Subject: New robot vacuum and mop, 300,000 a year

We build floor-care machines for a large appliance brand, whose buyers reopen our price every autumn. They now want a battery robot that vacuums and mops homes by itself. Works cost without the dock has to start at 105 dollars or less, with room to fall each year without new tools.

It may be 390 mm across its rigid parts, 115 mm high and 4.6 kg, and must turn round in a dead end 400 mm wide. It should drive at 0.25 m/s or more, cross 20 mm door sills, find its way in the dark, stop when it touches furniture and never go down stairs. The brand stocks 14.4 V packs; we need three hours of mopping at an average of 25 W. The box will say 20 kPa of suction.

It needs room for 240 ml of dust and 45 ml of water. With its body 10 mm off the skirting board it should wipe to within 5 mm of the board. Nothing wet may touch carpet with a pile of up to 7 mm. Owners must be able to empty it, clear out hair and change what wears without tools. IEC 60335-2-2 applies.

The dock exists. It gives 20 V, 2 A at two contacts, 24 mm either side of the centreline and 40 mm above the floor. It refills water on the centreline at 66 mm. It sucks out dust through a mouth 24 mm wide and 30 mm high, centred 117 mm left of the centreline (looking ahead) and 41 mm up. It has a 38 kHz infrared beacon.

The maker is an ordinary appliance plant with moulding, press work, machining, welding, painting, electronics and assembly. Suppliers nearby do castings, forgings, turned and headed parts, sintered metal, springs, rubber, foam, textiles, glass, motors and cells.

The designer's answer:

**What the room asks of the outline**

The dead end settles the plan. A D-shaped body brings its roller into corners, but 353 mm wide with square corners 120 mm ahead of the axle it sweeps 2 x hypot(176, 120) = 426 mm. I take a round body, 353 mm across the bumper, with the wheels' axle 5 mm ahead of the centre. Its rigid parts and folded pads then sweep about 360 mm.

For finding its way in the dark, a camera would need a lamp. A scanning lidar doesn't, but it must look out all round, so it stands above the deck. With the deck at 80 mm, the turret ends at 100.35 mm, and the height limit allows that.

The roller lies just ahead of the axle, between the wheels. The battery crosses the front, the dust bin sits behind the roller, and blower, tank and mops take the rear. Tank, pump and hoses are all behind the bin.

**Wiping up to the wall**

Two spinning pads scrub better than a dragged cloth. Fixed pads can't reach both flanks and still meet in the middle, though: in a 390 mm circle they would have to be 195 mm across and sit on the wheel axis, where wheels and roller are. My pads are 129 mm across, centred 66 mm either side of the centreline, and stop 46 mm short of the flank.

So the right one swings out. An arm in a curved slot would leave a long opening for water. Instead the whole right mop drive stands on a 93 mm drum, flush in the floor, with the mop's axis 29 mm off the drum's centre. A turn of 140 degrees carries the pad's fringe 8.5 mm beyond the flank. The price is a gap of 57 mm between the pads while it is out, so edge runs need an overlapping pass.

The swing has to overcome about 4.5 N x 0.6 x 29 mm = 0.08 N m. A small gear motor through 94:14 teeth gives 0.25. A slip clutch lets go at 0.1 N m on the pinion, about 23 N at the mop's axis, square to its arm, so a mop knocked from ahead folds in. Two lugs stop the drum, and the controller finds them by motor current. That saves a home switch, for the cost aim.

Each pad is pressed down by a 3.5 N spring and about 1 N of weight. At a friction of 0.6 and a mean radius of 46 mm it takes 0.12 N m; the drive gives 0.15 at 135 rpm. A screw lifts the pad 9 mm against a spring force that grows to about 4.5 N, plus 1 N of weight; the screw is good for 10 N.

**One gear set for five drives**

The price talks decide the gearing. Both wheels, both mops and the side brush share one steel pinion, one first gear and one second gear; only the output gears differ. That gives 52:1 for wheels and mops and 32:1 for the brush. Acetal gears always run against PA6 or steel. The cases are PA6-GF30, which holds the pins' spacing.

A wheel motor of 8 mN m at 4,600 rpm gives 0.32 N m at 88 rpm, which is 0.31 m/s and 9.4 N at each tyre. Pad drag of 5.4 N at most and a 10 degree ramp (7 N) need 12.4 N of the pair's 19. The weak mesh is the last one: at a stalled 0.85 N m its teeth carry 58 N and see about 50 MPa, close to what damp PA6 stands. The wheel drivers' sense resistors therefore limit the current; the value has to be set well below the stall's 1.2 A.

The gear case itself is the trailing arm, which saves a separate carrier. It swings 30 degrees about a pivot 51 mm ahead of the axle and lets the wheel drop 25 mm. If the whole 40 N lands on one wheel, a 9 mm peg on the case takes 40 x 51 / 35 = 58 N against a 3 mm plate. The nearer axle bush then takes 57 N on 6 x 5 mm, or 1.9 MPa.

With the mops raised and the tank full, much weight hangs behind the axle. A 25 x 35 x 36 mm steel block, 246 g, sits 92 mm ahead of it and adds 0.22 N m to keep the caster down. It is sawn bar: cheap, and dense enough for the corner that is left.

**Dust, air and hair**

Two rollers would need another drive and more room, so there is one, with bristles and blades set in a V that brings dirt to the middle. It turns at 1,200 rpm in a housing that floats on the floor. A comb reaches 0.6 mm into the bristles at the throat. It covers only the middle, so hair at the ends is left for the owner.

A rubber bellows leads into the clear polycarbonate bin. A flap keeps dust in when the fan stops; a second one, in a slanted corner, opens to the dock's suction. The blower is a bought brushless unit, 30 W and 20 kPa.

**Making it 300,000 times**

At this volume nearly everything is injection moulded, and parted so that most tools open straight. The bumper's two windows need slides. The housings are PC-ABS, for knocks. The roller's core is two equal halves, welded, from one tool. Tyre and mop rim are moulded over their cores. Axles, pivot pins and clutch hub are cold headed, motor pinions are metal injection moulded, contacts are stamped, and gaskets and flaps are cut from strip.

I buy motors, blower, lidar, pump, sensors, battery, bearings and screws.

**Wires and water**

The main board lies over the battery with sockets in rows near its edges. Bundles run beside the bin to the rear. Two of the right mop's three leads pass over the drum's centre, so that they twist and don't stretch; the lift motor's lead runs 17 mm off it and needs slack. The mops' 14.4 V plugs are of another series than the four-pin 3.3 V sensor plugs, so they can't be swapped. Silicone hoses of 3 mm bore go over 3.9 mm barbs.

**Putting together, taking apart**

Wheel, roller, brush and mop modules are built aside. The fan and emptying ducts are welded to the chassis; then come blower, exhaust duct, mops, tank, pump, weight, wheels, sensors and board. Rear panel and top shell follow, then the bumper, the roller module and battery from below, and the bottom cover with six screws. Bin, lid and mop plates are held by magnets, the side brush snaps on, and the roller comes out behind a guard with two finger latches. The battery needs a screwdriver.

**Against the brief**

- Across: met, 353 mm. With the mop out it is 383 mm slantwise over the mop's rigid plate, and 393 over its soft fringe. Height: met, 100.35 mm. Dead end: met, 360 mm swept; the side brush's bristles bend.
- Mass: 4.1 kg by estimate, to be weighed.
- Speed: met at rated load, 0.31 m/s.
- Sills: partly missed. The bumper clears 21.5 mm, but the bottom cover's edge begins at 17.5 mm, so a square 20 mm sill stops it. Bevelled sills are to be tested. Further back, the roller guard's upright front hangs 4 mm below the cover, and nearly 6 mm when the roller is off the floor. So two ramps on the cover lead a sill down to 4.6 mm, where the guard's bevelled edge takes over; the guard's runners slope in front too. The cover's front edge and the two floor sensors at the nose must still rise above 20 mm. That has to be worked out: the bumper's strips leave 1.5 mm for an edge 2 mm thick, and the sensors, 6 mm deep, must sink into the chassis where its front wall and the laser's posts stand. Whether the nose then climbs on the steeper slope, and the caster's steep fork and the wheels after it, is to be tested.
- Darkness, touch and stairs: lidar, a bumper with 3 mm of travel and two light barriers, and five floor sensors; to be tested.
- Run time: 14.4 V x 5.2 Ah = 75 Wh, or 3.0 h at 25 W. That leaves no reserve for losses or ageing, so the pack needs cells of more than 2.6 Ah. Whether the brand stocks such a pack has to be asked; the run is then to be tested.
- Suction: 20 kPa is the blower's rating; at the floor it is to be tested. With a blocked inlet the bin's 2 mm cover, taken as a strip over 72 mm, sees 19 MPa. It won't break, but the same strip sags about 4.5 mm, and the gasket is squeezed by only 0.5 mm. As the middle is drawn in, the cover's edge may tip up off it, so the cover needs ribs.
- Dust: met, but narrowly, about 250 ml with the finger wells in the bin's cover taken off. Water: met, 54 ml. There is no level sensor; an overfilled tank runs off through a valve.
- Skirting: to be tested, and on the right side only. The pad's firm edge comes within 3.7 mm of the board, but with cloth no wider than that edge the free pile would meet the floor only to 5.8 mm and have to spread under the spring. So the pad's cloth and its outer row of pile stand 2 mm further out, within the fringe, which gives 5.8 - 2 + 0.3 = 4.1 mm without that; the 0.3 is the drum's play in the floor.
- Carpet: to be tested. If tyres and caster both sink to the backing, 9 mm of lift leaves 2 mm. But the pads' rear edge lies 159 mm behind the axle, and drops 1.3 mm for each millimetre that the caster stays higher. At 1.5 mm the clearance is gone, and the caster is lightly loaded. So the controller has carpets vacuumed first and mapped by the carpet sensor, and keeps the robot off them from the first water until a drying time, still to be tested, has run out; rooms beyond them may stay unmopped.
- Owner's care without tools: met for bin, filter, roller, side brush and pads; missed for the battery, which also wears. The bottom cover needs a hatch with finger latches under the pack, and the pack a strap to pull it out by, at the cost of one more moulding. The latches have to be worked out: the walls of the battery's bay end 1 mm above the cover, so they must lie beyond them, and they must hold 420 g when the robot is dropped.
- Dock: met in position; the contacts sit 24 mm either side and 40 mm up, the refill port 66 mm up, and the dust mouth, 24 x 30 mm, 117 mm left and 41 mm up. A 38 kHz receiver looks out to the rear, and a charger on the main board takes the 20 V. Docking itself is to be tested.
- IEC 60335-2-2: to be tested. A 10 A fuse, a main switch that cuts the drives' supply and wheel-drop switches are there for it.
- Cost: not costed, so neither the 105 dollars nor a yearly fall without new tools is shown. Every piece has to be priced before release, and the bought units looked through for that fall. The shared gears, the single roller and the missing home switch serve it.

The model that follows doesn't yet have the higher cover edge and nose sensors, the battery hatch and strap, the larger cells or the bin cover's ribs. All these changes hold up its release.

design.py (build123d, millimetres) builds the pieces and their assembly, and ends with product, the parts list, where each made piece names the folder of its shop programs. Its other words: bodies: what moves as one, the first standing still; joins: how the copies of a body hold; joints: a tree, each at 0 in the pose drawn; stops: copies that meet at the end of a range; couples: gears, screws, belts and cables; followers: pushed along until they touch; plucks: bent aside at the tip; rolls: how it runs on the floor; springs: their two ends; cables: drawn only; order: each copy with the way it comes from, and how far; show: about six seconds of the product at work; along: threaded on before the wire is fixed; bends: pressed aside as the other moves; limbs: a latch, tab or flap that bends as part of its piece; yearly: how many are made in a year; spec: the ratings, loads, sizes and flows of such a product; drives: what moves each axis. Part 1 of 5:

FILE: design.py
"""Round robot vacuum and mop. x to its right, y ahead, z up; the right mop stands swung out."""

from functools import cache
from math import acos, atan2, cos, degrees, dist, hypot, pi, radians, sin, sqrt, tan

from build123d import *


SIDES = (1, -1)  # right, left
THICK, WALL, THIN, DRAFT = 3.5, 2, 1.6, 1  # walls of the large, middle and small mouldings
PILOT, CLEAR, BOSS = 2.3, 3.2, 6  # for 2.9 mm thread-forming screws
SMALL_PILOT, SMALL_CLEAR, SMALL_BOSS = 1.75, 2.4, 4.6  # for 2.2 mm ones
PRESS = 0.02  # by which a seat in plastic is smaller than a bearing or shaft, on the radius
PLUG = (-1.75, 1.75, -5, 5)  # the barbed foot by which a sensor or socket snaps into a slot

# Levels
BELLY, SKIRT, FLOOR, LEDGE, DECK, HEIGHT = 10, 20, 22.5, 76, 80, 100.35
FLOOR_TOP, CEILING, TRAY = FLOOR + THICK, DECK - THICK, 74.2

# Top shell
BODY_R, SKIRT_WALL, SKIRT_DRAFT = 174.7, 3, 1.15
DECK_R, BEVEL, LEDGE_R = 150.5, 6, 162.2
GAP_X, GAP_Y, GAP_SLANT = 170, -5.7, 29.5  # where the skirt turns in behind the bumper
LID_FRONT, LID_REAR, LID_HALF, LID_NOTCH_R, LID_SEAM = 52.7, -74.5, 112.5, 53.2, 0.5
SCOOP_REAR, SCOOP_EDGE, SCOOP_DEPTH, SCOOP_TAPER = -93, 0.6, 6.5, 69
LID_MAGNETS, MAIN_SWITCH, SWITCH_WELL_Z, SWITCH_TRAVEL = [(s * 91, 30) for s in SIDES], (66, 29), 71.8, 3  # under the lid
TOWERS = [(78, 124), (-78, 124), (93, -25), (-110, -46), (40, -85), (-37, -84), (78, -144)]
TOWER_TOP = 64
PINHOLES = [(s * 138.7, 63.6) for s in SIDES]
DECK_RIBS = [(128, 171.5, (196, 210, 224, 238, 304, 318, 332, 346)), (136, 160, (272, 282)), (126, 150, (34, 46, 134, 146)),
             (162, 168.9, (255, 265, 275, 285))]  # from and to which radius, at these angles; the last back the rear panel
PANEL_HALF, PANEL_TOP, PANEL_WALL = 68, 72, SKIRT_WALL + 0.15

# Turret and keys
TURRET, CAP_R, CAP_RIM, RING_R, RING_TOP = (0, 72), 40.5, 91.5, 41.4, 81.5
POST_R, POST_D, POST_ANGLES, SILL, TURRET_CORNER = 37.3, 5, (37, 143, 217, 323), 82.5, 2.2
POST_FOOT = SILL + TURRET_CORNER
LIDAR_EAR_R, LIDAR_EAR_ANGLES, LIDAR_EAR_Z = 47.5, (30, 150, 270), 70
KEY_R, KEY_STEP, KEY_D, KEY_PLATE_HALF = 135.4, 7.4, 15, 9
KEY_BOARD_TOP, TACT_HEIGHT, KEY_SCREWS = 71.5, 1.6, [(s * 33.5, 131) for s in SIDES]  # Omron B3U switches
KEY_STEM = TACT_HEIGHT + 0.2

# Bumper
BUMPER_Y, BUMPER_LIP_R, BUMPER_R, BUMPER_TOP_R, BUMPER_RIM_R = 1, 176.5, 174.5, 172.7, 156
BUMPER_UNDER, BUMPER_END_Y, BUMPER_END_SLANT, BUMPER_WALL = 77.4, 2.1, 25.5, 2.6
BUMPER_FOOT, BUMPER_TRAVEL, BUMPER_TURN = 21.5, 3, 0.8  # clears a 20 mm threshold; the turn lets its flanks yield 2 mm sideways
FRONT_WINDOW, FRONT_RECESS = (-34.5, 34.5, 36, 65.5, 7), (-54, 54, 33, 69, 8)  # from, to, bottom, top, corner
SIDE_WINDOW, RECESS_DEPTH = (12, 70.5, 39.5, 58.5, 2), 1.1
NOTCH_ANGLE, NOTCH_TOP = 44.5, 36
STRIP_R, STRIP_SCREW_R, STRIP_TOP, STRIP_POCKET = 166.6, 169.2, BUMPER_FOOT + 3.4, BUMPER_FOOT + 1.9
LONG_STRIP_SCREWS, SHORT_STRIP_SCREWS = (58, 74.5, 105.5, 128, 153, 174), (2, 31)
STRIP_RELIEFS = [(13.5, 16), (70.3, 7), (78.5, 6), (101.5, 6), (109.7, 7), (166.5, 16)]  # slots ahead of the cliff sensors: angle, half length
GUIDES = [(s * 72, 135.5) for s in SIDES]
BUMPER_SPRING_X, BUMPER_SPRING_Y, BUMPER_SPRING_Z = 60, (139, 159), 32
FLAG_X, FLAG_Y = 76, 148

# Underside
COVER_R, COVER_FLAT_R, COVER_RIM, COVER_REAR, WING_REAR = 165, 143, 17.5, -19, -37
COVER_SCREWS = [(s * x, y) for x, y in ((61, 130), (89, 68), (138, -25)) for s in SIDES]
COVER_SEAT, COVER_TOP, BELLY_BLEND, WELL_REAR = 17.5, FLOOR - 0.2, 20, -28.5
CLIFFS = [(158, 73.5), (158, 106.5), (158, 13.5), (158, 166.5)]  # radius, angle
REAR_CLIFF, CLIFF_SIZE, CLIFF_PLUG = (160, 200), (9, 28, 6), -2.75
CARPET, CARPET_D = (47, 127), 13
NOZZLES, FLOOR_MARKS, FLOOR_WELL = [(87, -131), (-47, -130.5)], [(-109, -69), (55.5, -135)], (43.5, -126.5)
STEP, STEP_R, STEP_ROUND_MOP, SUNK = 1, 161.5, 69.5, 1.5  # the step round the rear floor; how deep the mop drives' screws are sunk

# Chassis
FRONT_WALL_R, REAR_FLOOR_R, REAR_WALL_R, REAR_WALL_TOP = 162, 171.3, 170.6, 70
BATTERY_Y, BATTERY_SIZE, BAY_ROOF, BAY_TOP, HOOD_TOP = 84, (134, 38, 38), 51, 54, 51
REAR_WALLS, RIB = [(185, 192.5), (207.5, 217.8), (234.5, 244), (338, 355)], 2.8  # from and to which angle
RIBS = {63: [((-70, 77.5), (-140.5, 77.5)), ((-110, -46), (-144, -88))], 60: [((-78, 124), (-101.5, 124)), ((-37, -84), (-62, -68.5))],
        HOOD_TOP: [((-78, 124), (-78, 77.5)), *[((s * 32, 119), (s * x, y)) for x, y in ((32, 106), (32, 147), (78, 124)) for s in SIDES]],
        39: [((-33, -30), (41, -30)), *[((x, -16), (x, -41.5)) for x in (-33, -10, 13, 36)]]}  # by their height; the lowest carry the bin
BOARD_Z, BOARD_BOX, BOARD_T = 57.5, (-70, 70, 62, 140), 1.6
BOARD_SCREWS = [(s * x, y) for x, y in ((48, 69), (32, 119)) for s in SIDES]
SOCKETS = {  # JST PH on the main board, XH for fan and dock, ZE (2 A) for the mops, ZH for swing, main switch and speaker, a lying VH (10 A) for the battery: x, y, pins; that and those ahead of y = 126 lie along x
    "right wheel": (64.5, 72, 7), "wall sensor": (64.5, 85.5, 3), "right cliff": (64.5, 95, 3), "side brush": (64.5, 103.5, 2), "right mop": (64.5, 113, 4), "mop swing": (64.5, 125.5, 5),
    "left mop": (56, 78, 4), "fan": (56, 90.5, 4), "pump": (56, 101, 2), "dock": (56, 109, 2), "rear cliff": (56, 118, 3),
    "main switch": (47.5, 77, 2), "right lift": (47.5, 85.5, 3), "left lift": (47.5, 106, 3), "dock receiver": (47.5, 116.5, 4),
    "left wheel": (-64.5, 71, 7), "roller": (-55.5, 69, 2), "battery": (-63, 108, 3), "speaker": (-64.5, 116, 2), "left cliff": (-64.5, 125.5, 3),
    "lidar": (-48, 112, 4), "keys": (-48, 124.5, 5), "carpet": (45, 127, 3),
    "right bumper": (62, 136, 3), "left bumper": (-62, 136, 3), "right front cliff": (52, 136, 3), "left front cliff": (-52, 136, 3), "laser": (41.5, 136, 4)}
KEY_SOCKET, BATTERY_LEAD, BATTERY_PADS = (-34, 141.5), (-61, 85), (-25, 35)
BATTERY_PLUG, BATTERY_BLADES = (-4, 4, -9, 9), [(-2.5, 2.5, y - 0.4, y + 0.4) for y in (-5, -2.5, 0, 2.5, 5)]  # 5 mm deep in their socket; turned end for end, they stand on the bay's roof
WEIGHT, WEIGHT_SIZE, WEIGHT_THREAD, WEIGHT_SCREWS = (-93.5, 97.5), (25, 35, 36), 7, [(0, s * 10) for s in SIDES]  # keeps the caster down when the tank is full and the mops are up
LASER_Y, LASER_Z, LASER_EAR = 152, 39, 32
WALL_SENSOR, WALL_SENSOR_Z, WALL_SENSOR_EAR, WALL_SENSOR_PEG = (157.5, 11), 42, (-3.8, -18), (-2.5, -6)
SWITCH_Y, SWITCH_Z, SWITCH_PEG = FLAG_Y - 15, FLOOR_TOP + 6, (0, 7)
SPEAKER, SPEAKER_Z, SPEAKER_D = (165.5, 249.5), 48, 28  # behind the left slots: radius and angle of its face

# Gears as (module, teeth, profile shift)
PINION, FIRST_WHEEL, FIRST_PINION = (0.5, 12, 0.3), (0.5, 48, -0.3), (0.5, 12, 0.3)
SECOND_WHEEL, SECOND_PINION = (0.5, 48, -0.3), (0.7, 13, 0.3)
OUTPUT, BRUSH_OUTPUT = (0.7, 42, -0.3), (0.7, 26, -0.3)
ROLLER_PINION, ROLLER_WHEEL, IDLER_PINION, ROLLER_OUTPUT = (0.5, 13, 0.3), (0.5, 66, -0.3), (0.7, 18, 0), (0.7, 31, 0)
DRUM_TEETH, SWING_PINION = (1, 94, -0.2), (1, 14, 0.2)
BACKLASH, SHAFT_FLAT, BUSH_SEAT, PINION_WIDTH = 0.09, 0.3, 8.92, 3.6
SMALL_FACE, ROLLER_FACE = (8, 2, 2, 17), (10, 2.3, 2.5, 16)  # of the 280, 500 and 520 motors, and of the 385: boss, shaft, thread, distance of the holes
GEAR_PIN, PIN_HOLE, SHORT_PIN, LONG_PIN = 2, 2.05, 14, 16  # the pins lie captive in blind holes
ARM_PIN_FEET, CASE_PIN_FEET, IDLER_PIN_FOOT = (1.9, 0.9), (2.4, 3.5), -1  # of the second and the first gear
OUTPUT_Z, SECOND_Z, FIRST_Z, CASE_TOP, CASE_COVER = 6, 11.4, 15.3, 18.7, 1.8  # levels in the upright gear cases

# Wheels; the module's own frame has u ahead of the axle, v above it and w outboard of the arm's inner face
WHEEL_R, TYRE_W, TREAD_BLOCKS, RIM_R = 34, 22, 15, 27.5
AXLE_Y, ARM_X, TYRE_GAP = 5, 126.4, 0.8
WHEEL_MOTOR, ARM_PIVOT, WHEEL_DROP = (43, 22), (51, 6), 30
AXLE_AF, AXLE_HEAD, AXLE_SHANK = 8, 2.4, [(2.98, 0), (2.98, 28.4), (2.5, 28.9), (2.5, 33.5), (2.2, 33.8), (0, 33.8)]
ARM_SPLIT, ARM_TOP = 10.5, 16.5
PIVOT_W, PIVOT_PIN = -28.5, (4, (3.25, 1.2), (3.2, 48.95, 49.6), 50.8)  # where its head lies; diameter, head, groove, length
ARM_HOOK, HOUSING_HOOK, SPRING_W = (45, 38.6), (-30, 39.6), 8
ARM_STOP, STOP_D, HOUSING_W, HOUSING_WALL, PLATE_T = (17.5, 17), 9, (-26, 17.2), 2.3, 3
HOUSING_SCREWS, HOUSING_SPRUE = [(-33.6, 29), (55.2, 33), (55.2, -4.2)], (8, 14)
HOUSING_LUGS, LUG_Z = [(137, -37), (112, 69.5), (133, 69.5)], 33
DROP_SWITCH, DROP_PEGS, DROP_TRAVEL = (47.6, -7.6), [(-2.1, 2), (2.1, 2)], 0.9

# Caster
CASTER, CASTER_R, CASTER_TRAIL, CASTER_WHEEL_R, CASTER_WHEEL_W = (0, 134), 22.5, 8.5, 11.5, 17
CASTER_TOP, WELL_ROOF, STEM_D, STEM_TOP, CASTER_PIN = 25, 29, 5, 41, 24
STEM = (STEM_D, (3.7, 1.5), (4, 16.2, 16.95), 18.8)  # diameter, head, groove, length

# Roller
ROLLER_Y, ROLLER_Z, ROLLER_R, BLADE_R = 36, 18, 19, 18.3  # the bristles bend 1 mm on a hard floor
CORE_R, CORE_HALF, CORE_WALL, ROLLER_X = 11.5, 76.5, 3.4, 2.5
CHEVRON, ROLLER_TURN, BRISTLE_ANGLE, BRISTLE_SWEEP, BRISTLE_COUNT, BRISTLE_PITCH = 4.5, -95, 48, 18, 18, 4
BLADE_T, BLADE_ROOT_R, ROOT_D, ROOT_DEPTH = 1.6, 9.7, 2, 3.4  # the blade's groove and the tufts' holes
FLOAT_PIVOT, FLOAT_RANGE, FLOAT_TABS, STUB_D, STUB_X = (-8, 21), (-1.5, 5.5), (13.8, 15.8), 4.4, 100
HOUSING_X, HOUSING_RIM, HOUSING_DECK = (-79, 84), 8, 18
ROLLER_HEX, ROLLER_SLIDE = 6.8, 5.5  # the roller slides so far to the right to come off its drive
ROLLER_MOTOR, ROLLER_CASE_TOP = (1, 36.2), 12.4  # from the roller's axis
ROLLER_CASE_SCREWS = [(-33, -9.3), (17.3, -9.3), (-9.4, 43.8), (13.7, 43.8)]
LATCHES, SKIDS, LATCH_Y, LATCH_HALF, LATCH_BEND_Z = (47, -42), (73, 3, -67), -3, 5, 26
GUARD_TOP, GUARD_FRONT, GUARD_HOOKS, KEEPER_BAR_TOP = HOUSING_RIM - 0.05, 59.2, (64, -59), 10
GUARD_SEAMS, GUARD_DENTS = (88, -75), [(ROLLER_X + s * 74, 54.5) for s in SIDES]
RAMPS, RAMP_FOOT, RAMP_ANGLE = (-74, 74), 4.6, 20  # on the bottom cover, ahead of the guard; they end level with its runners
LIP_X, LIP_SECTION = (-73, 86), [(15, 5.95), (19.4, 5.95), (21.8, 0.3), (21, 0), (18.4, 4.95), (15, 4.95)]
INLET, THROAT_TOP, BELLOWS_TOP = (-28, 28, -2, 12, 4), 28, 39.7
COMB_SCREWS, COMB_Z, COMB_REACH = [(s * 20, 14.3) for s in SIDES], 20, 0.6  # its tines reach so far into the bristles, and just clear the blades

# Side brush
BRUSH, BRUSH_HUB_R, BRUSH_DISH_R, TUFT_D = (110.5, 112), 10.5, 42, 3.2
BRUSH_ARM = [(-4, 3, 16), (-3.5, 20.5, 11), (9.6, 34, 6.5)]
TUFTS = [(BRUSH_ARM[-1], (41.6, 54, 1), 4.4, 4), ((-0.7, 23.4, 10.2), (34.4, 27.1, 1), 3.4, 2)]  # root, tip, half width, depth in the arm
BRUSH_MOTOR, BRUSH_CASE_SCREWS = (-15, -27), [(-15, -27), (-24, -6.5)]  # from the hub
BRUSH_HEX, BRUSH_TOP, BRUSH_LEDGE, BRUSH_WINDOW = 4.9, 21.4, 17.6, (15, 16.6)  # the hard hub's hexagon, and the window that the shaft's barbs snap into

# Mops; the drive's own frame has its origin on the spin axis and the drum's centre on +x
DRUM, DRUM_R, MOP_ARM, SWING_OUT, SWING = (93.5, -80.5), 46.5, 29, -21.5, 140
LEFT_MOP, LEFT_MOP_TURN = (-66, -89.7), 245
MOP_SAG = 1.5  # the lift goes so far below the floor, so that the springs load the pads
MOP_LIFT, PAD_R, PAD_TOP, PLATE_R, MOP_RIM_R, MOP_CAP_R = 9, 64.6, 6, 54.4, 62.3, 17
SPOKES, SPOKE_PHASE, RIM_FINS, SOCKET_AF = 14, 16, 42, 13
MOP_MOTOR, LIFT_MOTOR, LIFT_ROD, LIFT_LEAD = (38.6, 1), (13, -22), (18, -9.2), (23.5, -16.5)
MOP_FIXINGS = [(MOP_ARM, 0), (46, 4)]
CUP_Z, MAGNET_Z, SPINDLE_Z, BEAM_Z, BEAM_T = 13.5, 21.2, 24.6, 57, 2.6
ROD_FOOT, ROD_SEAT, ROD_LENGTH, SLEEVE, SLEEVE_BORE, LEAD_SCREW = 1, 8.4, 45, (-20.5, 7.5), 3.1, 18  # the beam's sleeve is longer than its reach, so that it can't cock
N20_LENGTH, N20_TAGS, LIFT_FOOT = 24, 1.5, 3.8
LIFT_SWITCH_ANGLE, LIFT_SWITCH_R, LIFT_SWITCH_Z = 55, 26.5, 28.5
SWING_MOTOR_ANGLE, SWING_MOTOR_Z, DRUM_PLAY = 20, 39, 0.3  # the mesh is opened by the drum's play in the floor
KEEPER_ANGLES, KEEPER_R, KEEPER_Z, FLANGE_GAP = (0, 55, 140, 212, 275), 51.4, 30.8, 19
SWING_STOP_R, SWING_STOP_HALF = (42.4, 45.4), 3  # the drum's lugs and the bracket's finger
CLUTCH_Z, CLUTCH_HUB, CLUTCH_SPRING = 27.6, (6, (4.5, 1.2), (5, 5.3, 6.05), 7.4), 4.85  # diameter, head, groove, length; where the spring washer lies, pressed flat from 1.6
N20_SHAFT, N20_FLAT, SWING_REACH = 3, 0.5, 10  # the N20 gear motor's D-shaft: diameter, depth of the flat, length
CLUTCH_BORE, CLUTCH_FLOOR, CLUTCH_LEAD, CLUTCH_VENT = N20_SHAFT + 0.08, SWING_MOTOR_Z - SWING_REACH - CLUTCH_Z, 0.3, 1.5  # the hub's socket for it
BRACKET_EARS = [(2, s * 12.5) for s in SIDES]

# Air and water
BIN_X, BIN_FRONT, BIN_REAR, BIN_FLOOR, BIN_TOP, BIN_COVER = (75.5, -92), 16, -58, 39, 73.2, 74.2  # its right and left side
BIN_WALL, BAY_ROOM, BAY_FOOT, CHIMNEY_TOP = 2, 2.5, HOOD_TOP + 0.3, BIN_FLOOR + 17
BIN_MAGNETS, BIN_PADS = [(s * x, y) for x, y in ((55, -6), (46.5, -37)) for s in SIDES], [(s * 50, 11) for s in SIDES]  # the rear pair draws it onto its gaskets
HOOK_Y, HOOK_HALF, HOOK_Z, HOOK_TAB = -12, 6, 60, 7
FILTER, OUTLET, INLET_MOUTH = (-35, 35, -46, -34), (-33, 33, -54.6, -48.4, 2), (-28, 28, -2, 10.2, 4)
PORT_CORNER, PORT_WAY, PORT_RUN, PORT = (-80.5, -46.5), 225, 21, (-9, 9, -8.5, 8.5, 3)  # the emptying port lies in a face at 45 degrees under the bin's rear corner
DUCT_TOP, EMPTYING_TOP, EMPTYING_X, EMPTYING_HALF, EXHAUST_TOP = 37, 58, -117.3, 14.2, 60.2
FAN, FAN_R, FAN_EAR_R, FAN_EAR_ANGLES, FAN_EAR_Z = (0, -100), 31, 35.5, (0, 180, 250), 44
FAN_OUTLET, FAN_OUTLET_Z, SLOT_X, SLOT_Z = (0, 37, -29.5, -12), (46, 58), (46, 63), range(30, 56, 5)
TANK, TANK_TOP, TANK_EARS = (-42, 42, -164, -140, 6), 61.5, [(s * 29, -136) for s in SIDES]
TANK_INLET, TANK_OUTLET, TANK_VENT, OVERFLOW = (0, -145), (-33, -151), (12, -151), (0, -157)
HOSE, BARB, BARB_LENGTH, HOSE_Z, ELBOW_NECK = 3, 3.9, 6.5, 72, 2.2  # bore of the silicone hose; its barbs stretch it by 30%
PUMP, PUMP_D, PUMP_HEIGHT, PUMP_PORTS = (-37.5, -117.5), 18, 30, (270, 30, 150)  # inlet, right and left outlet
CONTACT_X, CONTACT_Y, CONTACT_Z, CONTACT_SIZE, CONTACT_LEG, CONTACT_T, CONTACT_BEND = 24, -170.6, 40, (20, 12), 6, 0.4, 0.6
REFILL_Y, REFILL_Z = -173.6, 66
RECEIVER, RECEIVER_Y = (-8, 8, 50, 56, 2), -170.5  # the window through which it sees the dock as it backs in


# ---------------------------------------------------------------- outlines and features


class Via(tuple):
    """A point that an arc passes between two corners of an outline."""


def polar(r, angle, centre=(0, 0)):
    return centre[0] + r * cos(radians(angle)), centre[1] + r * sin(radians(angle))


def heading(a, b):
    return degrees(atan2(b[1] - a[1], b[0] - a[0]))


def facing_up(wire):
    face = Face(wire)
    return face if face.normal_at().Z > 0 else Face(Wire([e.reversed() for e in wire.order_edges()[::-1]]))


def outline(*points):
    """A flat outline through corners (x, y) or (x, y, radius)."""
    edges, ring = [], [*points, points[0]]
    for k, point in enumerate(points):
        if isinstance(point, Via):
            edges.append(Edge.make_three_point_arc(ring[k - 1][:2], tuple(point), ring[k + 1][:2]))
        elif not isinstance(ring[k + 1], Via):
            edges.append(Edge.make_line(point[:2], ring[k + 1][:2]))
    face = Face(Wire(edges))
    for x, y, radius in (p for p in points if len(p) == 3 and p[2] > 0):
        face = face.fillet_2d(radius, [face.vertices().sort_by_distance((x, y, 0))[0]])
    return facing_up(face.outer_wire())


def oblong(x0, x1, y0, y1, radius=0, grow=0):
    x0, x1, y0, y1, radius = min(x0, x1) - grow, max(x0, x1) + grow, y0 - grow, y1 + grow, radius and radius + grow
    return outline((x0, y0, radius), (x1, y0, radius), (x1, y1, radius), (x0, y1, radius))


def disc(radius, at=(0, 0)):
    return Pos(*at) * Face(Wire.make_circle(radius))


def hexagon(across_flats):
    return outline(*[polar(across_flats / sqrt(3), 60 * k) for k in range(6)])


def grown(face, by):
    return facing_up(face.outer_wire().offset_2d(by))


def hull(circles, grow=0):
    """The outline of a band laid round circles (centre, radius)."""
    reach = lambda c, angle: c[0][0] * cos(radians(angle)) + c[0][1] * sin(radians(angle)) + c[1]
    met = [max(circles, key=lambda c: reach(c, angle / 2)) for angle in range(720)]
    met = [c for c, before in zip(met, met[-1:] + met) if c != before]
    leave = [heading(a[0], b[0]) - degrees(acos((a[1] - b[1]) / dist(a[0], b[0]))) for a, b in zip(met, met[1:] + met)]
    points = []
    for (centre, r), start, end in zip(met, leave[-1:] + leave, leave):
        points += [polar(r + grow, start, centre), Via(polar(r + grow, start + (end - start) % 360 / 2, centre)), polar(r + grow, end, centre)]
    return outline(*points)


def arc_band(r0, r1, start, end, centre=(0, 0)):
    at = lambda r, angle: polar(r, angle, centre)
    return outline(at(r1, start), Via(at(r1, (start + end) / 2)), at(r1, end), at(r0, end), Via(at(r0, (start + end) / 2)), at(r0, start))


def arc_slot(radius, half, start, end, centre=(0, 0)):
    at, middle = lambda r, angle: polar(r, angle, centre), (start + end) / 2
    return outline(at(radius + half, start), Via(at(radius + half, middle)), at(radius + half, end), Via(polar(half, end + 90, at(radius, end))),
                   at(radius - half, end), Via(at(radius - half, middle)), at(radius - half, start), Via(polar(half, start - 90, at(radius, start))))


def rise(outlines, z0, z1, draft=0, mode=Mode.ADD, on=Plane.XY):
    """Extrudes outlines from z0 to z1 of a plane; with draft they narrow toward z1."""
    faces = [on.location * Pos(0, 0, z0) * (face if z1 > z0 else -face) for face in (outlines if isinstance(outlines, list) else [outlines])]
    return extrude(faces, amount=abs(z1 - z0), taper=draft, mode=mode)


def sink(outlines, z0, z1, draft=0, on=Plane.XY):
    return rise(outlines, z0, z1, draft, Mode.SUBTRACT, on)


def turned(profile, places=((0, 0),), mode=Mode.ADD):
    """Revolves a profile of (r, z) about an upright axis at each place."""
    solid = revolve(Plane.XZ.location * outline(*profile), Axis.Z, mode=Mode.PRIVATE)
    if mode == Mode.PRIVATE:
        return Pos(*places[0]) * solid
    return add([Pos(*place) * solid for place in places], mode=mode)


def post(places, d, z0, z1, draft=0.6, mode=Mode.ADD):
    """Round posts from z0, of diameter d at their free end z1."""
    return turned([(0, z0), (d / 2 + abs(z1 - z0) * tan(radians(draft)), z0), (d / 2, z1), (0, z1)], places, mode)


def bore(places, d, z0, z1, draft=0):
    return post(places, d, z0, z1, draft, Mode.SUBTRACT)


def pilot(places, d, z0, z1, draft=0):
    """Cored holes for screws and pins, with a lead-in at their mouth z0."""
    lead = 0.3 if z1 > z0 else -0.3
    return turned([(0, z0), (d / 2 + 0.3, z0), (d / 2, z0 + lead), (d / 2 - abs(z1 - z0) * tan(radians(draft)), z1), (0, z1)], places, Mode.SUBTRACT)


def tooth_points(gear, k):
    """Tooth k of an involute gear, whose tooth 0 lies on +x."""
    module, count, shift = gear
    pitch, pressure = module * count / 2, radians(20)
    base, root, tip = pitch * cos(pressure), pitch - module * (1.25 - shift), pitch + module * (1 + shift)
    involute = lambda r: tan(acos(base / r)) - acos(base / r)
    half = lambda r: degrees((module * (pi / 2 + 2 * shift * tan(pressure)) - BACKLASH / 2) / (2 * pitch) + involute(pitch) - involute(max(r, base)))
    at = lambda r, side: polar(r, 360 * k / count + side * half(r))
    start = base if base > root + 0.1 else root
    middle = start + 0.45 * (tip - start)
    flank = lambda side: [at(root, side)] * (start > root) + [at(start, side), Via(at(middle, side)), at(tip, side)]
    return flank(-1) + flank(1)[::-1]


@cache
def teeth(gear):
    return outline(*[p for k in range(gear[1]) for p in tooth_points(gear, k)])


def centres(a, b):
    return a[0] * (a[1] + b[1]) / 2


def meet(a, reach_a, b, reach_b, side=1):
    """The point at given distances from a and b, left (1) or right (-1) of the way from a to b."""
    d = dist(a, b)
    return polar(reach_a, heading(a, b) + side * degrees(acos((reach_a**2 + d**2 - reach_b**2) / (2 * reach_a * d))), a)


def in_mesh(turn, gear, at, mate, mate_at):
    """How far the mate is turned when its teeth lie in those of a gear that is turned by turn."""
    line = heading(at, mate_at)
    return line + 180 + 180 / mate[1] - (turn - line) * gear[1] / mate[1]


def train(output, second_angle, motor, side):
    """Places and turns of second gear, first gear and motor pinion, behind an output gear at the origin."""
    second = polar(centres(output, SECOND_PINION), second_angle)
    first = meet(second, centres(SECOND_WHEEL, FIRST_PINION), motor, centres(FIRST_WHEEL, PINION), side)
    second_turn = in_mesh(0, output, (0, 0), SECOND_PINION, second)
    first_turn = in_mesh(second_turn, SECOND_WHEEL, second, FIRST_PINION, first)
    return (second, second_turn), (first, first_turn), (motor, in_mesh(first_turn, FIRST_WHEEL, first, PINION, motor))


def motor_screws(gears, face=SMALL_FACE):
    """The motor's two screws stand square to the line of its mesh."""
    (first, _), (motor, _) = gears[-2:]
    return [polar(face[3] / 2, heading(motor, first) + s * 90, motor) for s in SIDES]


WHEEL_TRAIN = train(OUTPUT, 20, WHEEL_MOTOR, -1)
MOP_TRAIN = train(OUTPUT, 20, MOP_MOTOR, 1)
BRUSH_TRAIN = train(BRUSH_OUTPUT, 225, BRUSH_MOTOR, -1)
ROLLER_IDLER = meet((0, 0), centres(ROLLER_OUTPUT, IDLER_PINION), ROLLER_MOTOR, centres(ROLLER_WHEEL, ROLLER_PINION), -1)
ROLLER_IDLER_TURN = in_mesh(ROLLER_TURN, ROLLER_OUTPUT, (0, 0), IDLER_PINION, ROLLER_IDLER)
ROLLER_TRAIN = (ROLLER_IDLER, ROLLER_IDLER_TURN), (ROLLER_MOTOR, in_mesh(ROLLER_IDLER_TURN, ROLLER_WHEEL, ROLLER_IDLER, ROLLER_PINION, ROLLER_MOTOR))
RIGHT_MOP = polar(MOP_ARM, SWING_OUT, DRUM)
SWING_MOTOR = polar(centres(DRUM_TEETH, SWING_PINION) + DRUM_PLAY, SWING_MOTOR_ANGLE, DRUM)
KEEPERS = [polar(KEEPER_R, angle, DRUM) for angle in KEEPER_ANGLES]
FAN_EARS = [polar(FAN_EAR_R, angle, FAN) for angle in FAN_EAR_ANGLES]
LIDAR_EARS = [polar(LIDAR_EAR_R, angle, TURRET) for angle in LIDAR_EAR_ANGLES]
KEYS = [polar(KEY_R, 90 + k * KEY_STEP) for k in (-1, 0, 1)]
BUMPER_CENTRE = (0, BUMPER_Y)
STRIP_SCREWS = [polar(STRIP_SCREW_R, angle, BUMPER_CENTRE) for angle in LONG_STRIP_SCREWS + SHORT_STRIP_SCREWS]
AHEAD = Plane(origin=(0, 0, 0), x_dir=(-1, 0, 0), z_dir=(0, 1, 0))  # outlines of (-x, z), extruded along y
ACROSS = Plane.YZ  # outlines of (y, z), extruded along x


def on_circle(radius, angle, z=0):
    return Pos(*polar(radius, angle), z) * Rot(0, 0, angle)


def mop_frame(side):
    return Pos(*RIGHT_MOP) * Rot(0, 0, SWING_OUT + 180) if side > 0 else Pos(*LEFT_MOP) * Rot(0, 0, LEFT_MOP_TURN)


def swing_frame():
    return Pos(*SWING_MOTOR) * Rot(0, 0, SWING_MOTOR_ANGLE)


def spot(frame, point):
    return tuple((frame * Pos(*point)).position)[:2]


# ---------------------------------------------------------------- top shell, lid, turret and keys


def skirt_plan(inset=0):
    r, y = BODY_R - inset, lambda x: GAP_Y + (GAP_X - x) * tan(radians(GAP_SLANT)) - inset / cos(radians(GAP_SLANT))
    x = sqrt(r**2 - y(r) ** 2)
    return outline((x, y(x), 7 - inset), (130, y(130)), (-130, y(130)), (-x, y(x), 7 - inset), Via((0, -r)))


def deck_plan(grow=0):
    """The raised deck ahead of the skirt, at the foot of its bevel."""
    r, y = DECK_R + BEVEL + grow, lambda x: GAP_Y - 1 + (GAP_X - x) * tan(radians(GAP_SLANT)) + (BEVEL + grow) / cos(radians(GAP_SLANT))
    x = sqrt(r**2 - y(r) ** 2)
    return outline((190, -50), (190, y(190)), (x, y(x), 4 - grow), Via((0, r)), (-x, y(x), 4 - grow), (-190, y(190)), (-190, -50))


def lid_plan(grow=0):
    front, half, notch = LID_FRONT + grow, LID_HALF + grow, LID_NOTCH_R - grow
    x = sqrt(notch**2 - (TURRET[1] - front) ** 2)
    right = [(half - 9 + grow / 5, -64.5 - grow, 31 + grow), Via((half, -4)), (half - 7.5, front, 21 + grow), (x, front, 6 + grow)]
    left = [type(p)((-p[0], *p[1:])) for p in right[::-1]]
    return outline(*right, Via((0, TURRET[1] - notch)), *left, Via((0, LID_REAR - grow)))


def scoop_plan():
    return outline((100.5, -79.5, 36), (113, -20, 24), (-113, -20, 24), (-100.5, -79.5, 36), Via((0, SCOOP_REAR)))


def key_plan(grow=0):
    return arc_slot(KEY_R, KEY_PLATE_HALF + grow, 90 - KEY_STEP, 90 + KEY_STEP)


def bin_plan(grow=0, wider=0):
    right, left = BIN_X[0] + wider, BIN_X[1] - wider
    (x, y), side = PORT_CORNER, PORT_CORNER[1] - BIN_REAR
    return grown(outline((right, BIN_FRONT, 10), (-74, BIN_FRONT, 10), (left, 4, 10), (left, y + x - left, 6), (x + side, BIN_REAR, 6), (36, BIN_REAR, 10), (right, -28, 10)), grow or 1e-9)


def port_frame():
    """In the middle of the bin's slanted face: y runs down it, z out of the bin."""
    way = Vector(*polar(1, PORT_WAY))
    return Plane(origin=Vector(*PORT_CORNER, BIN_FLOOR + PORT_RUN / 2) - way * PORT_RUN / 2, x_dir=(*polar(1, PORT_WAY - 90), 0), z_dir=way - Vector(0, 0, 1))


def beyond_port(z):
    """All that lies more than z outside the bin's slanted face."""
    return rise(oblong(-300, 300, -300, 300), z, 300, mode=Mode.PRIVATE, on=port_frame())


def emptying_plan(grow=0):
    """The emptying duct, from under the bin's port out through the skirt."""
    half, start = EMPTYING_HALF + grow, polar(-19 - grow, PORT_WAY, PORT_CORNER)
    knee = PORT_CORNER[1] + EMPTYING_X - PORT_CORNER[0]
    beside_start, bend = lambda s: polar(half, PORT_WAY + s * 90, start), half * tan(radians(22.5))
    return outline(beside_start(-1), (EMPTYING_X - half, knee + bend, 20 + half), (EMPTYING_X - half, -150), (EMPTYING_X + half, -150), (EMPTYING_X + half, knee - bend, 20 - half), beside_start(1))


def shell_room():
    """The room round the chassis' front wall."""
    return post([(0, 0)], 2 * LEDGE_R, SKIRT, LEDGE - WALL, DRAFT, Mode.PRIVATE)


def skirt_notches():
    """Room for the rear panel and the emptying duct's mouth"""
    return [rise(oblong(-PANEL_HALF - 1, PANEL_HALF + 1, -185, -150), SKIRT, PANEL_TOP, DRAFT, Mode.PRIVATE),
            rise(oblong(EMPTYING_X - EMPTYING_HALF - 0.4, EMPTYING_X + EMPTYING_HALF + 0.4, -150, -100), SKIRT, EMPTYING_TOP + 0.3, 0.55, Mode.PRIVATE)]


def bin_bay():
    return rise(bin_plan(0.7, BAY_ROOM), CEILING, BAY_FOOT, DRAFT, Mode.PRIVATE)


def make_top_shell():
    with BuildPart() as shell:
        rise(deck_plan(), LEDGE, DECK, degrees(atan2(BEVEL, DECK - LEDGE)))
        rise(disc(LEDGE_R), LEDGE, DECK, mode=Mode.INTERSECT)
        rise(disc(LEDGE_R), LEDGE - WALL, LEDGE)
        rise(skirt_plan(), SKIRT, DECK, SKIRT_DRAFT)
        sink(skirt_plan(SKIRT_WALL), SKIRT, CEILING, SKIRT_DRAFT)
        add([shell_room(), *skirt_notches()], mode=Mode.SUBTRACT)
        turned([(0, LEDGE - WALL), (DECK_R + BEVEL - 1, LEDGE - WALL), (DECK_R - 1, CEILING), (0, CEILING)], mode=Mode.SUBTRACT)
        # The tray under the lid, the finger scoop behind it and the bin's bay
        rise(lid_plan(LID_SEAM + THICK), CEILING, TRAY)
        rise(scoop_plan(), CEILING + 0.1, CEILING + 0.1 - SCOOP_DEPTH, SCOOP_TAPER)
        rise(bin_plan(3.2, BAY_ROOM), TRAY, BAY_FOOT, DRAFT)
        sink(Pos(*PORT_CORNER) * Rot(0, 0, PORT_WAY) * oblong(-5, 10, -EMPTYING_HALF - 0.4, EMPTYING_HALF + 0.4), BAY_FOOT, EMPTYING_TOP + 0.3, DRAFT)
        rise(Pos(*MAIN_SWITCH) * oblong(-8, 8, -5, 5, 1.5, WALL), TRAY, SWITCH_WELL_Z - WALL, DRAFT)
        rise([on_circle(0, angle) * oblong(start, end, -1, 1) for start, end, angles in DECK_RIBS for angle in angles], CEILING, CEILING - 4, DRAFT)
        post(TOWERS, BOSS, CEILING, TOWER_TOP)
        post(LIDAR_EARS, BOSS, CEILING, LIDAR_EAR_Z)
        post(KEY_SCREWS, SMALL_BOSS, CEILING, KEY_BOARD_TOP)
        loft([Pos(0, 0, z) * lid_plan(grow) for z, grow in ((CEILING, LID_SEAM - 0.08), (DECK, LID_SEAM))], mode=Mode.SUBTRACT)
        sink(scoop_plan(), DECK, DECK - SCOOP_EDGE)
        sink(scoop_plan(), DECK - SCOOP_EDGE, DECK - SCOOP_DEPTH, SCOOP_TAPER)
        add(bin_bay(), mode=Mode.SUBTRACT)
        sink(Pos(*MAIN_SWITCH) * oblong(-8, 8, -5, 5, 1.5), CEILING, SWITCH_WELL_Z, DRAFT)
        sink(Pos(*MAIN_SWITCH) * Rot(0, 0, 90) * oblong(*PLUG, grow=0.1), SWITCH_WELL_Z, SWITCH_WELL_Z - WALL)
        post(LID_MAGNETS, 9, TRAY, CEILING - 4.4)
        pilot(LID_MAGNETS, 6.1, CEILING, CEILING - 3)
        bore([TURRET], 2 * RING_R + 1.4, CEILING, DECK, DRAFT)
        loft([Pos(0, 0, z) * key_plan(grow) for z, grow in ((CEILING, 0.55), (DECK, 0.5))], mode=Mode.SUBTRACT)
        turned([(0, LEDGE - WALL), (0.8, LEDGE - WALL), (0.7, LEDGE + 1), (0.5, LEDGE + 1), (0.55, DECK), (0, DECK)], PINHOLES, Mode.SUBTRACT)
        pilot(TOWERS, PILOT, TOWER_TOP, LEDGE - 0.5, 0.55)
        pilot(LIDAR_EARS, PILOT, LIDAR_EAR_Z, DECK - 1.8)
        pilot(KEY_SCREWS, SMALL_PILOT, KEY_BOARD_TOP, CEILING + 1)
    return shell.part


def make_lid():
    with BuildPart() as lid:
        rise(lid_plan(), CEILING, DECK, DRAFT)
        fillet(lid.faces().sort_by(Axis.Z)[-1].edges(), 0.6)
        bore(LID_MAGNETS, 7.1, CEILING, CEILING + 0.5)
    return lid.part


def pillars(root, end):
    """The faces of the turret's pillars, flush with its wall; they flare at their root, which rounds the corners of its windows."""
    way = 1 if end > root else -1
    half, corner, sunk = POST_D / 2 + 0.3, TURRET_CORNER - 0.1, root - way * 0.1
    flank = [(half + corner + 0.5, root - way), (half + corner + 0.5, sunk), (half + 0.1, sunk, corner), (half, end)]
    side = rise(outline(*flank, *[(-y, *more) for y, *more in flank[::-1]]), POST_R - 2, CAP_R + 2, mode=Mode.PRIVATE, on=ACROSS)
    outer = lambda z: CAP_R - (CAP_RIM - z) * 0.015
    wall = turned([(CAP_R - WALL, root), (outer(root), root), (min(outer(end), outer(root) - 0.03), end), (CAP_R - WALL + 0.1, end)], mode=Mode.PRIVATE)
    return [wall & Rot(0, 0, angle) * side for angle in POST_ANGLES]

def make_turret_cap():
    posts = [polar(POST_R, angle) for angle in POST_ANGLES]
    with BuildPart() as cap:
        turned([(0, HEIGHT), (CAP_R - 2.2, HEIGHT, 1), (CAP_R - 0.2, HEIGHT - 1.6, 1), (CAP_R, CAP_RIM), (CAP_R - WALL, CAP_RIM),
                (CAP_R - WALL - 0.2, HEIGHT - 3.2), (CAP_R - 3, HEIGHT - 2.6), (0, HEIGHT - 2.6)])
        post(posts, POST_D, HEIGHT - WALL, POST_FOOT)
        add(pillars(CAP_RIM, POST_FOOT))
        pilot(posts, SMALL_PILOT, POST_FOOT, HEIGHT - 3, 0.55)
    return cap.part


def make_turret_ring():
    posts, wall = [polar(POST_R, angle) for angle in POST_ANGLES], CAP_R - (CAP_RIM - SILL) * 0.015
    with BuildPart() as ring:
        turned([(33.5, RING_TOP), (CAP_R - WALL - 0.05, RING_TOP), (CAP_R - WALL, SILL), (wall, SILL), (wall + 0.05, DECK + 0.6), (RING_R - 0.1, DECK + 0.6, 0.5), (RING_R, CEILING), (46.5, CEILING),
                (46.5, CEILING - WALL), (RING_R - 1.5, CEILING - WALL), (RING_R - 1.6, RING_TOP - WALL), (33.5, RING_TOP - WALL)])
        post(posts, POST_D, RING_TOP, POST_FOOT)
        add(pillars(SILL, POST_FOOT))
        bore(posts, SMALL_CLEAR, POST_FOOT, RING_TOP - WALL, 0.55)
        bore([polar(LIDAR_EAR_R, angle) for angle in LIDAR_EAR_ANGLES], BOSS + 0.4, CEILING - WALL, CEILING)
    return ring.part


def make_key_plate():
    with BuildPart() as plate:
        loft([Pos(0, 0, z) * key_plan(grow) for z, grow in ((CEILING, 0.05), (DECK, 0))])
        fillet(plate.faces().sort_by(Axis.Z)[-1].edges(), 0.5)
        loft([Pos(0, 0, z) * key_plan(grow) for z, grow in ((KEY_BOARD_TOP + 1.5, 2), (CEILING, 1.9))])
        loft([Pos(0, 0, z) * key_plan(grow) for z, grow in ((KEY_BOARD_TOP + 1.5, 0.3), (CEILING, 0.2))], mode=Mode.SUBTRACT)
        rise(key_plan(1.5), CEILING - 0.6, CEILING)
        bore(KEYS, KEY_D + 0.6, CEILING - 0.6, DECK, DRAFT)
    return plate.part


def make_keymat():
    top = DECK + 0.4
    with BuildPart() as mat:
        rise(key_plan(2), KEY_BOARD_TOP, KEY_BOARD_TOP + 1.5)
        turned([(0, top), (KEY_D / 2, top, 0.5), (KEY_D / 2, KEY_BOARD_TOP + 1.5), (0, KEY_BOARD_TOP + 1.5)], KEYS)
        # Each key is a thin-walled dome; its stem presses the board's switch
        turned([(0, KEY_BOARD_TOP), (6.7, KEY_BOARD_TOP), (6.5, top - 2), (1.7, top - 2), (1.4, KEY_BOARD_TOP + KEY_STEM), (0, KEY_BOARD_TOP + KEY_STEM)], KEYS, Mode.SUBTRACT)
    return mat.part


def make_key_board():
    with BuildPart() as board:
        rise(oblong(-38, 38, 121, 147, 3), 0, BOARD_T)
        bore(KEY_SCREWS, SMALL_CLEAR, 0, BOARD_T)
    return board.part


# ---------------------------------------------------------------- bumper


def bumper_cone(inset, z0=SKIRT, z1=DECK):
    """All that lies more than inset inside the bumper's face."""
    r = lambda z: BUMPER_R - inset + (BUMPER_TOP_R - BUMPER_R) * (z - 24.5) / (DECK + 0.5 - 24.5)
    return turned([(0, z0), (r(z0), z0), (r(z1), z1), (0, z1)], [BUMPER_CENTRE], Mode.PRIVATE)


def bumper_ends(hollow=True):
    y = lambda x: BUMPER_END_Y + (GAP_X - x) * tan(radians(BUMPER_END_SLANT))
    rim = [(-BUMPER_RIM_R + 0.3, y(BUMPER_RIM_R - 0.3), 5), Via((0, BUMPER_Y + BUMPER_RIM_R)), (BUMPER_RIM_R - 0.3, y(BUMPER_RIM_R - 0.3), 5)]
    return rise(outline((190, y(190)), (190, 190), (-190, 190), (-190, y(190)), *(rim if hollow else [(-130, y(130)), (130, y(130))])), SKIRT, DECK + 1, DRAFT, Mode.PRIVATE)


def brush_notch(grow=0):
    radial = Plane(origin=(*BUMPER_CENTRE, 0), x_dir=(*polar(1, NOTCH_ANGLE + 90), 0), z_dir=(*polar(1, NOTCH_ANGLE), 0))
    half, top, foot = 21.4 + 1.2 * grow, NOTCH_TOP + grow, BUMPER_FOOT - 0.3
    flank = [(half + 4, SKIRT), (half + 4, foot), (half, foot, 5 - grow), (half - (top - foot) / 2, top, 4 + grow)]
    return rise(outline(*flank, *[(-u, *more) for u, *more in flank[::-1]]), 160, 185, mode=Mode.PRIVATE, on=radial)


def front_openings():
    with BuildPart() as cutter:
        rise(oblong(*FRONT_RECESS, grow=1.5), 215, 160, DRAFT, on=AHEAD)
        add(bumper_cone(RECESS_DEPTH), mode=Mode.SUBTRACT)
        fillet(cutter.faces().sort_by_distance((0, 0, FRONT_RECESS[2]))[0].edges(), 3)
        rise(oblong(*FRONT_WINDOW, grow=0.7), 215, 164, DRAFT, on=AHEAD)
    return cutter.part


def side_opening():
    return rise(oblong(*SIDE_WINDOW, grow=0.7), 215, 150, DRAFT, Mode.PRIVATE, ACROSS)


def make_bumper():
    top, under = DECK + 0.5, BUMPER_UNDER
    with BuildPart() as bumper:
        turned([(BUMPER_RIM_R - 2, under), (BUMPER_RIM_R - 2, top - 0.8), (BUMPER_TOP_R - 2.7, top - 0.8), (BUMPER_TOP_R - 2, top), (BUMPER_TOP_R - 0.4, top), (BUMPER_TOP_R, top - 0.4), (BUMPER_R, 24.5),
                (BUMPER_LIP_R - 0.1, 23.4, 1), (BUMPER_LIP_R, BUMPER_FOOT), (BUMPER_R - BUMPER_WALL + 0.1, BUMPER_FOOT), (BUMPER_TOP_R - BUMPER_WALL + 0.1, under)], [BUMPER_CENTRE])
        add((brush_notch(3) & bumper_cone(-1.6, BUMPER_FOOT, 45)) - bumper_cone(1))
        # Ribs hang from the rim: screw posts for the strips, seats for the springs and flags for the switches
        ribs = [oblong(s * BUMPER_SPRING_X + k * 2.4 - 0.9, s * BUMPER_SPRING_X + k * 2.4 + 0.9, BUMPER_SPRING_Y[1] - 0.4, 168) for s in SIDES for k in SIDES]
        ribs += [oblong(s * FLAG_X - 0.95, s * FLAG_X + 0.95, FLAG_Y - 0.4, 160) for s in SIDES]
        add(rise(ribs, under, SKIRT + 7, 0.5, Mode.PRIVATE) & bumper_cone(1))
        for place in STRIP_SCREWS:
            add(post([place], SMALL_BOSS, under, STRIP_TOP, 0.5, Mode.PRIVATE) + Pos(*place) * Rot(0, 0, heading(BUMPER_CENTRE, place)) * rise(oblong(0, 5, -1.8, 1.8), under, STRIP_TOP, 0.5, Mode.PRIVATE) & bumper_cone(1))
        pilot(STRIP_SCREWS, SMALL_PILOT, STRIP_TOP, STRIP_TOP + 14, 0.55)
        add(bumper_ends(), mode=Mode.INTERSECT)
        add([brush_notch(), front_openings(), side_opening()], mode=Mode.SUBTRACT)
    return bumper.part


def make_front_window():
    with BuildPart() as window:
        rise(oblong(*FRONT_WINDOW, grow=3), 160, 180, on=AHEAD)
        add(bumper_cone(BUMPER_WALL + 0.1), mode=Mode.INTERSECT)
        add(bumper_cone(BUMPER_WALL + 1.55), mode=Mode.SUBTRACT)
    return window.part


def side_pane():
    return rise(oblong(*SIDE_WINDOW, grow=2.5), 130, 200, mode=Mode.PRIVATE, on=ACROSS)


def make_side_window():
    with BuildPart() as window:
        add(side_pane())
        add(bumper_cone(BUMPER_WALL + 0.1), mode=Mode.INTERSECT)
        with BuildPart():
            # A frame stands round the pane, inside the bumper's opening
            rise(oblong(*SIDE_WINDOW[:4], 3, -1), 150, 180, 0.6, on=ACROSS)
            sink(oblong(*SIDE_WINDOW[:4], 4, -2.5), 180, 150, 0.6, on=ACROSS)
            add(bumper_cone(BUMPER_WALL - 0.7), mode=Mode.INTERSECT)
        add(bumper_cone(BUMPER_WALL + 1.55), mode=Mode.SUBTRACT)
    return window.part


def strip_pockets(screws):
    return rise([Pos(*BUMPER_CENTRE) * on_circle(STRIP_SCREW_R, angle) * oblong(-4, 4, -2.5, 2.5) for angle in screws], BUMPER_FOOT, STRIP_POCKET, DRAFT, Mode.PRIVATE)


def strip(screws, guides):
    """Closes the bumper from below, with its screws sunk; slots in its tabs run and turn on the chassis' guide posts."""
    outer, start, end = BUMPER_R - BUMPER_WALL - 0.1, screws[0] - 1.5, screws[-1] + 1.5
    with BuildPart() as part:
        turned([(STRIP_R, BUMPER_FOOT), (outer, BUMPER_FOOT), (outer - 0.1, STRIP_TOP), (STRIP_R + 0.1, STRIP_TOP)], [BUMPER_CENTRE])
        rise(outline(BUMPER_CENTRE, *[polar(400, start + k * (end - start) / 2, BUMPER_CENTRE) for k in range(3)]), BUMPER_FOOT, STRIP_TOP, DRAFT, Mode.INTERSECT)
        for x, y in guides:
            add(rise(oblong(x - 6.5, x + 6.5, y - 6.5, 165, 3), BUMPER_FOOT, BUMPER_FOOT + WALL, mode=Mode.PRIVATE) & bumper_cone(4))
            sink(oblong(x - 2.7, x + 2.7, y - 2.55, y + BUMPER_TRAVEL + 2.55, 2.4), BUMPER_FOOT, BUMPER_FOOT + WALL)
        sink([Pos(*BUMPER_CENTRE) * on_circle(STRIP_R, angle) * oblong(-3, 1.1, -half, half) for angle, half in STRIP_RELIEFS if start < angle < end], STRIP_TOP, BUMPER_FOOT, DRAFT)
        add(strip_pockets(screws), mode=Mode.SUBTRACT)
        bore([polar(STRIP_SCREW_R, angle, BUMPER_CENTRE) for angle in screws], SMALL_CLEAR, STRIP_POCKET, STRIP_TOP)
    return part.part


def make_long_strip():
    return strip(LONG_STRIP_SCREWS, GUIDES)


def make_short_strip():
    return strip(SHORT_STRIP_SCREWS, [])


# ---------------------------------------------------------------- chassis and bottom cover


def floor_plan():
    r, x = FRONT_WALL_R + 0.3, sqrt(REAR_FLOOR_R**2 - 13**2)
    return outline((r, 0), Via((0, r)), (-r, 0), (-r, -6.5), (-x, -13), Via((0, -REAR_FLOOR_R)), (x, -13), (r, -6.5))


def guide_plan(grow=0):
    """The keel between the mops that finds the dock's rail."""
    return grown(outline((14, -135, 9), (-14, -135, 9), (-46, -163.5), Via((0, -169.8)), (46, -163.5)), grow or 1e-9)


def cliff_plan(grow=0):
    return oblong(-CLIFF_SIZE[0] / 2, CLIFF_SIZE[0] / 2, -CLIFF_SIZE[1] / 2, CLIFF_SIZE[1] / 2, 1.5, grow)


def cliff_slot(radius, angle):
    return on_circle(radius + CLIFF_PLUG, angle) * oblong(*PLUG, grow=0.1)


def roller_hood(grow=0):
    """Outlines of the hood over the roller module: its low part under the bin, and its high part."""
    return oblong(-96.3, 96.3, -15, 30, grow=grow), oblong(-34, 90.4, 18.5, 61, grow=grow)


def motor_hatch():
    return rise(oblong(-99.9, -31, 15, 61), 60, FLOOR, 0.5, Mode.PRIVATE)


def arc_wall(centre, radius, thick, top, spans):
    lean = (top - FLOOR_TOP) * tan(radians(0.6))
    wall = turned([(radius, FLOOR_TOP), (radius - lean, top), (radius - thick + lean, top), (radius - thick, FLOOR_TOP)], [centre], Mode.PRIVATE)
    for start, end in spans:
        sector = outline(*[polar(k * radius, angle, centre) for k, angle in ((0.5, start), (1.5, start), (1.5, end), (0.5, end))])
        add(wall & rise(sector, FLOOR_TOP, top, DRAFT, Mode.PRIVATE))


def floor_step():
    """Runs round the rear floor's edge, and widens between the left mop and the rear cliff sensor."""
    low, edge = FLOOR - STEP, REAR_FLOOR_R - 0.05
    with BuildPart() as step:
        rise(oblong(-180, -110, -100, 0), FLOOR, low)
        post([LEFT_MOP], 2 * STEP_ROUND_MOP, low, FLOOR, 45, Mode.SUBTRACT)
        turned([(STEP_R, FLOOR), (STEP_R + 2.5, low), (edge + 1, low), (edge + 1, FLOOR)])
        post([(0, 0)], 2 * edge - 0.2, FLOOR, low, 5, Mode.INTERSECT)
        rise(oblong(-180, 180, -180, WING_REAR - 0.5), FLOOR, low, 5, Mode.INTERSECT)
        bore([DRUM], 2 * (DRUM_R + DRUM_PLAY + 0.1), low, FLOOR, 5)
        bore(TOWERS, 7.7, low, FLOOR, 5)
        sink(on_circle(*REAR_CLIFF) * cliff_plan(0.5), low, FLOOR, 5)
    return step.part


def tab_recesses():
    """Room under the floor for the tabs of the bumper's strip"""
    return rise([oblong(x - 7.8, x + 7.8, y - 10.2, 165, 3) for x, y in GUIDES], FLOOR, BUMPER_FOOT + WALL + 0.2, mode=Mode.PRIVATE)
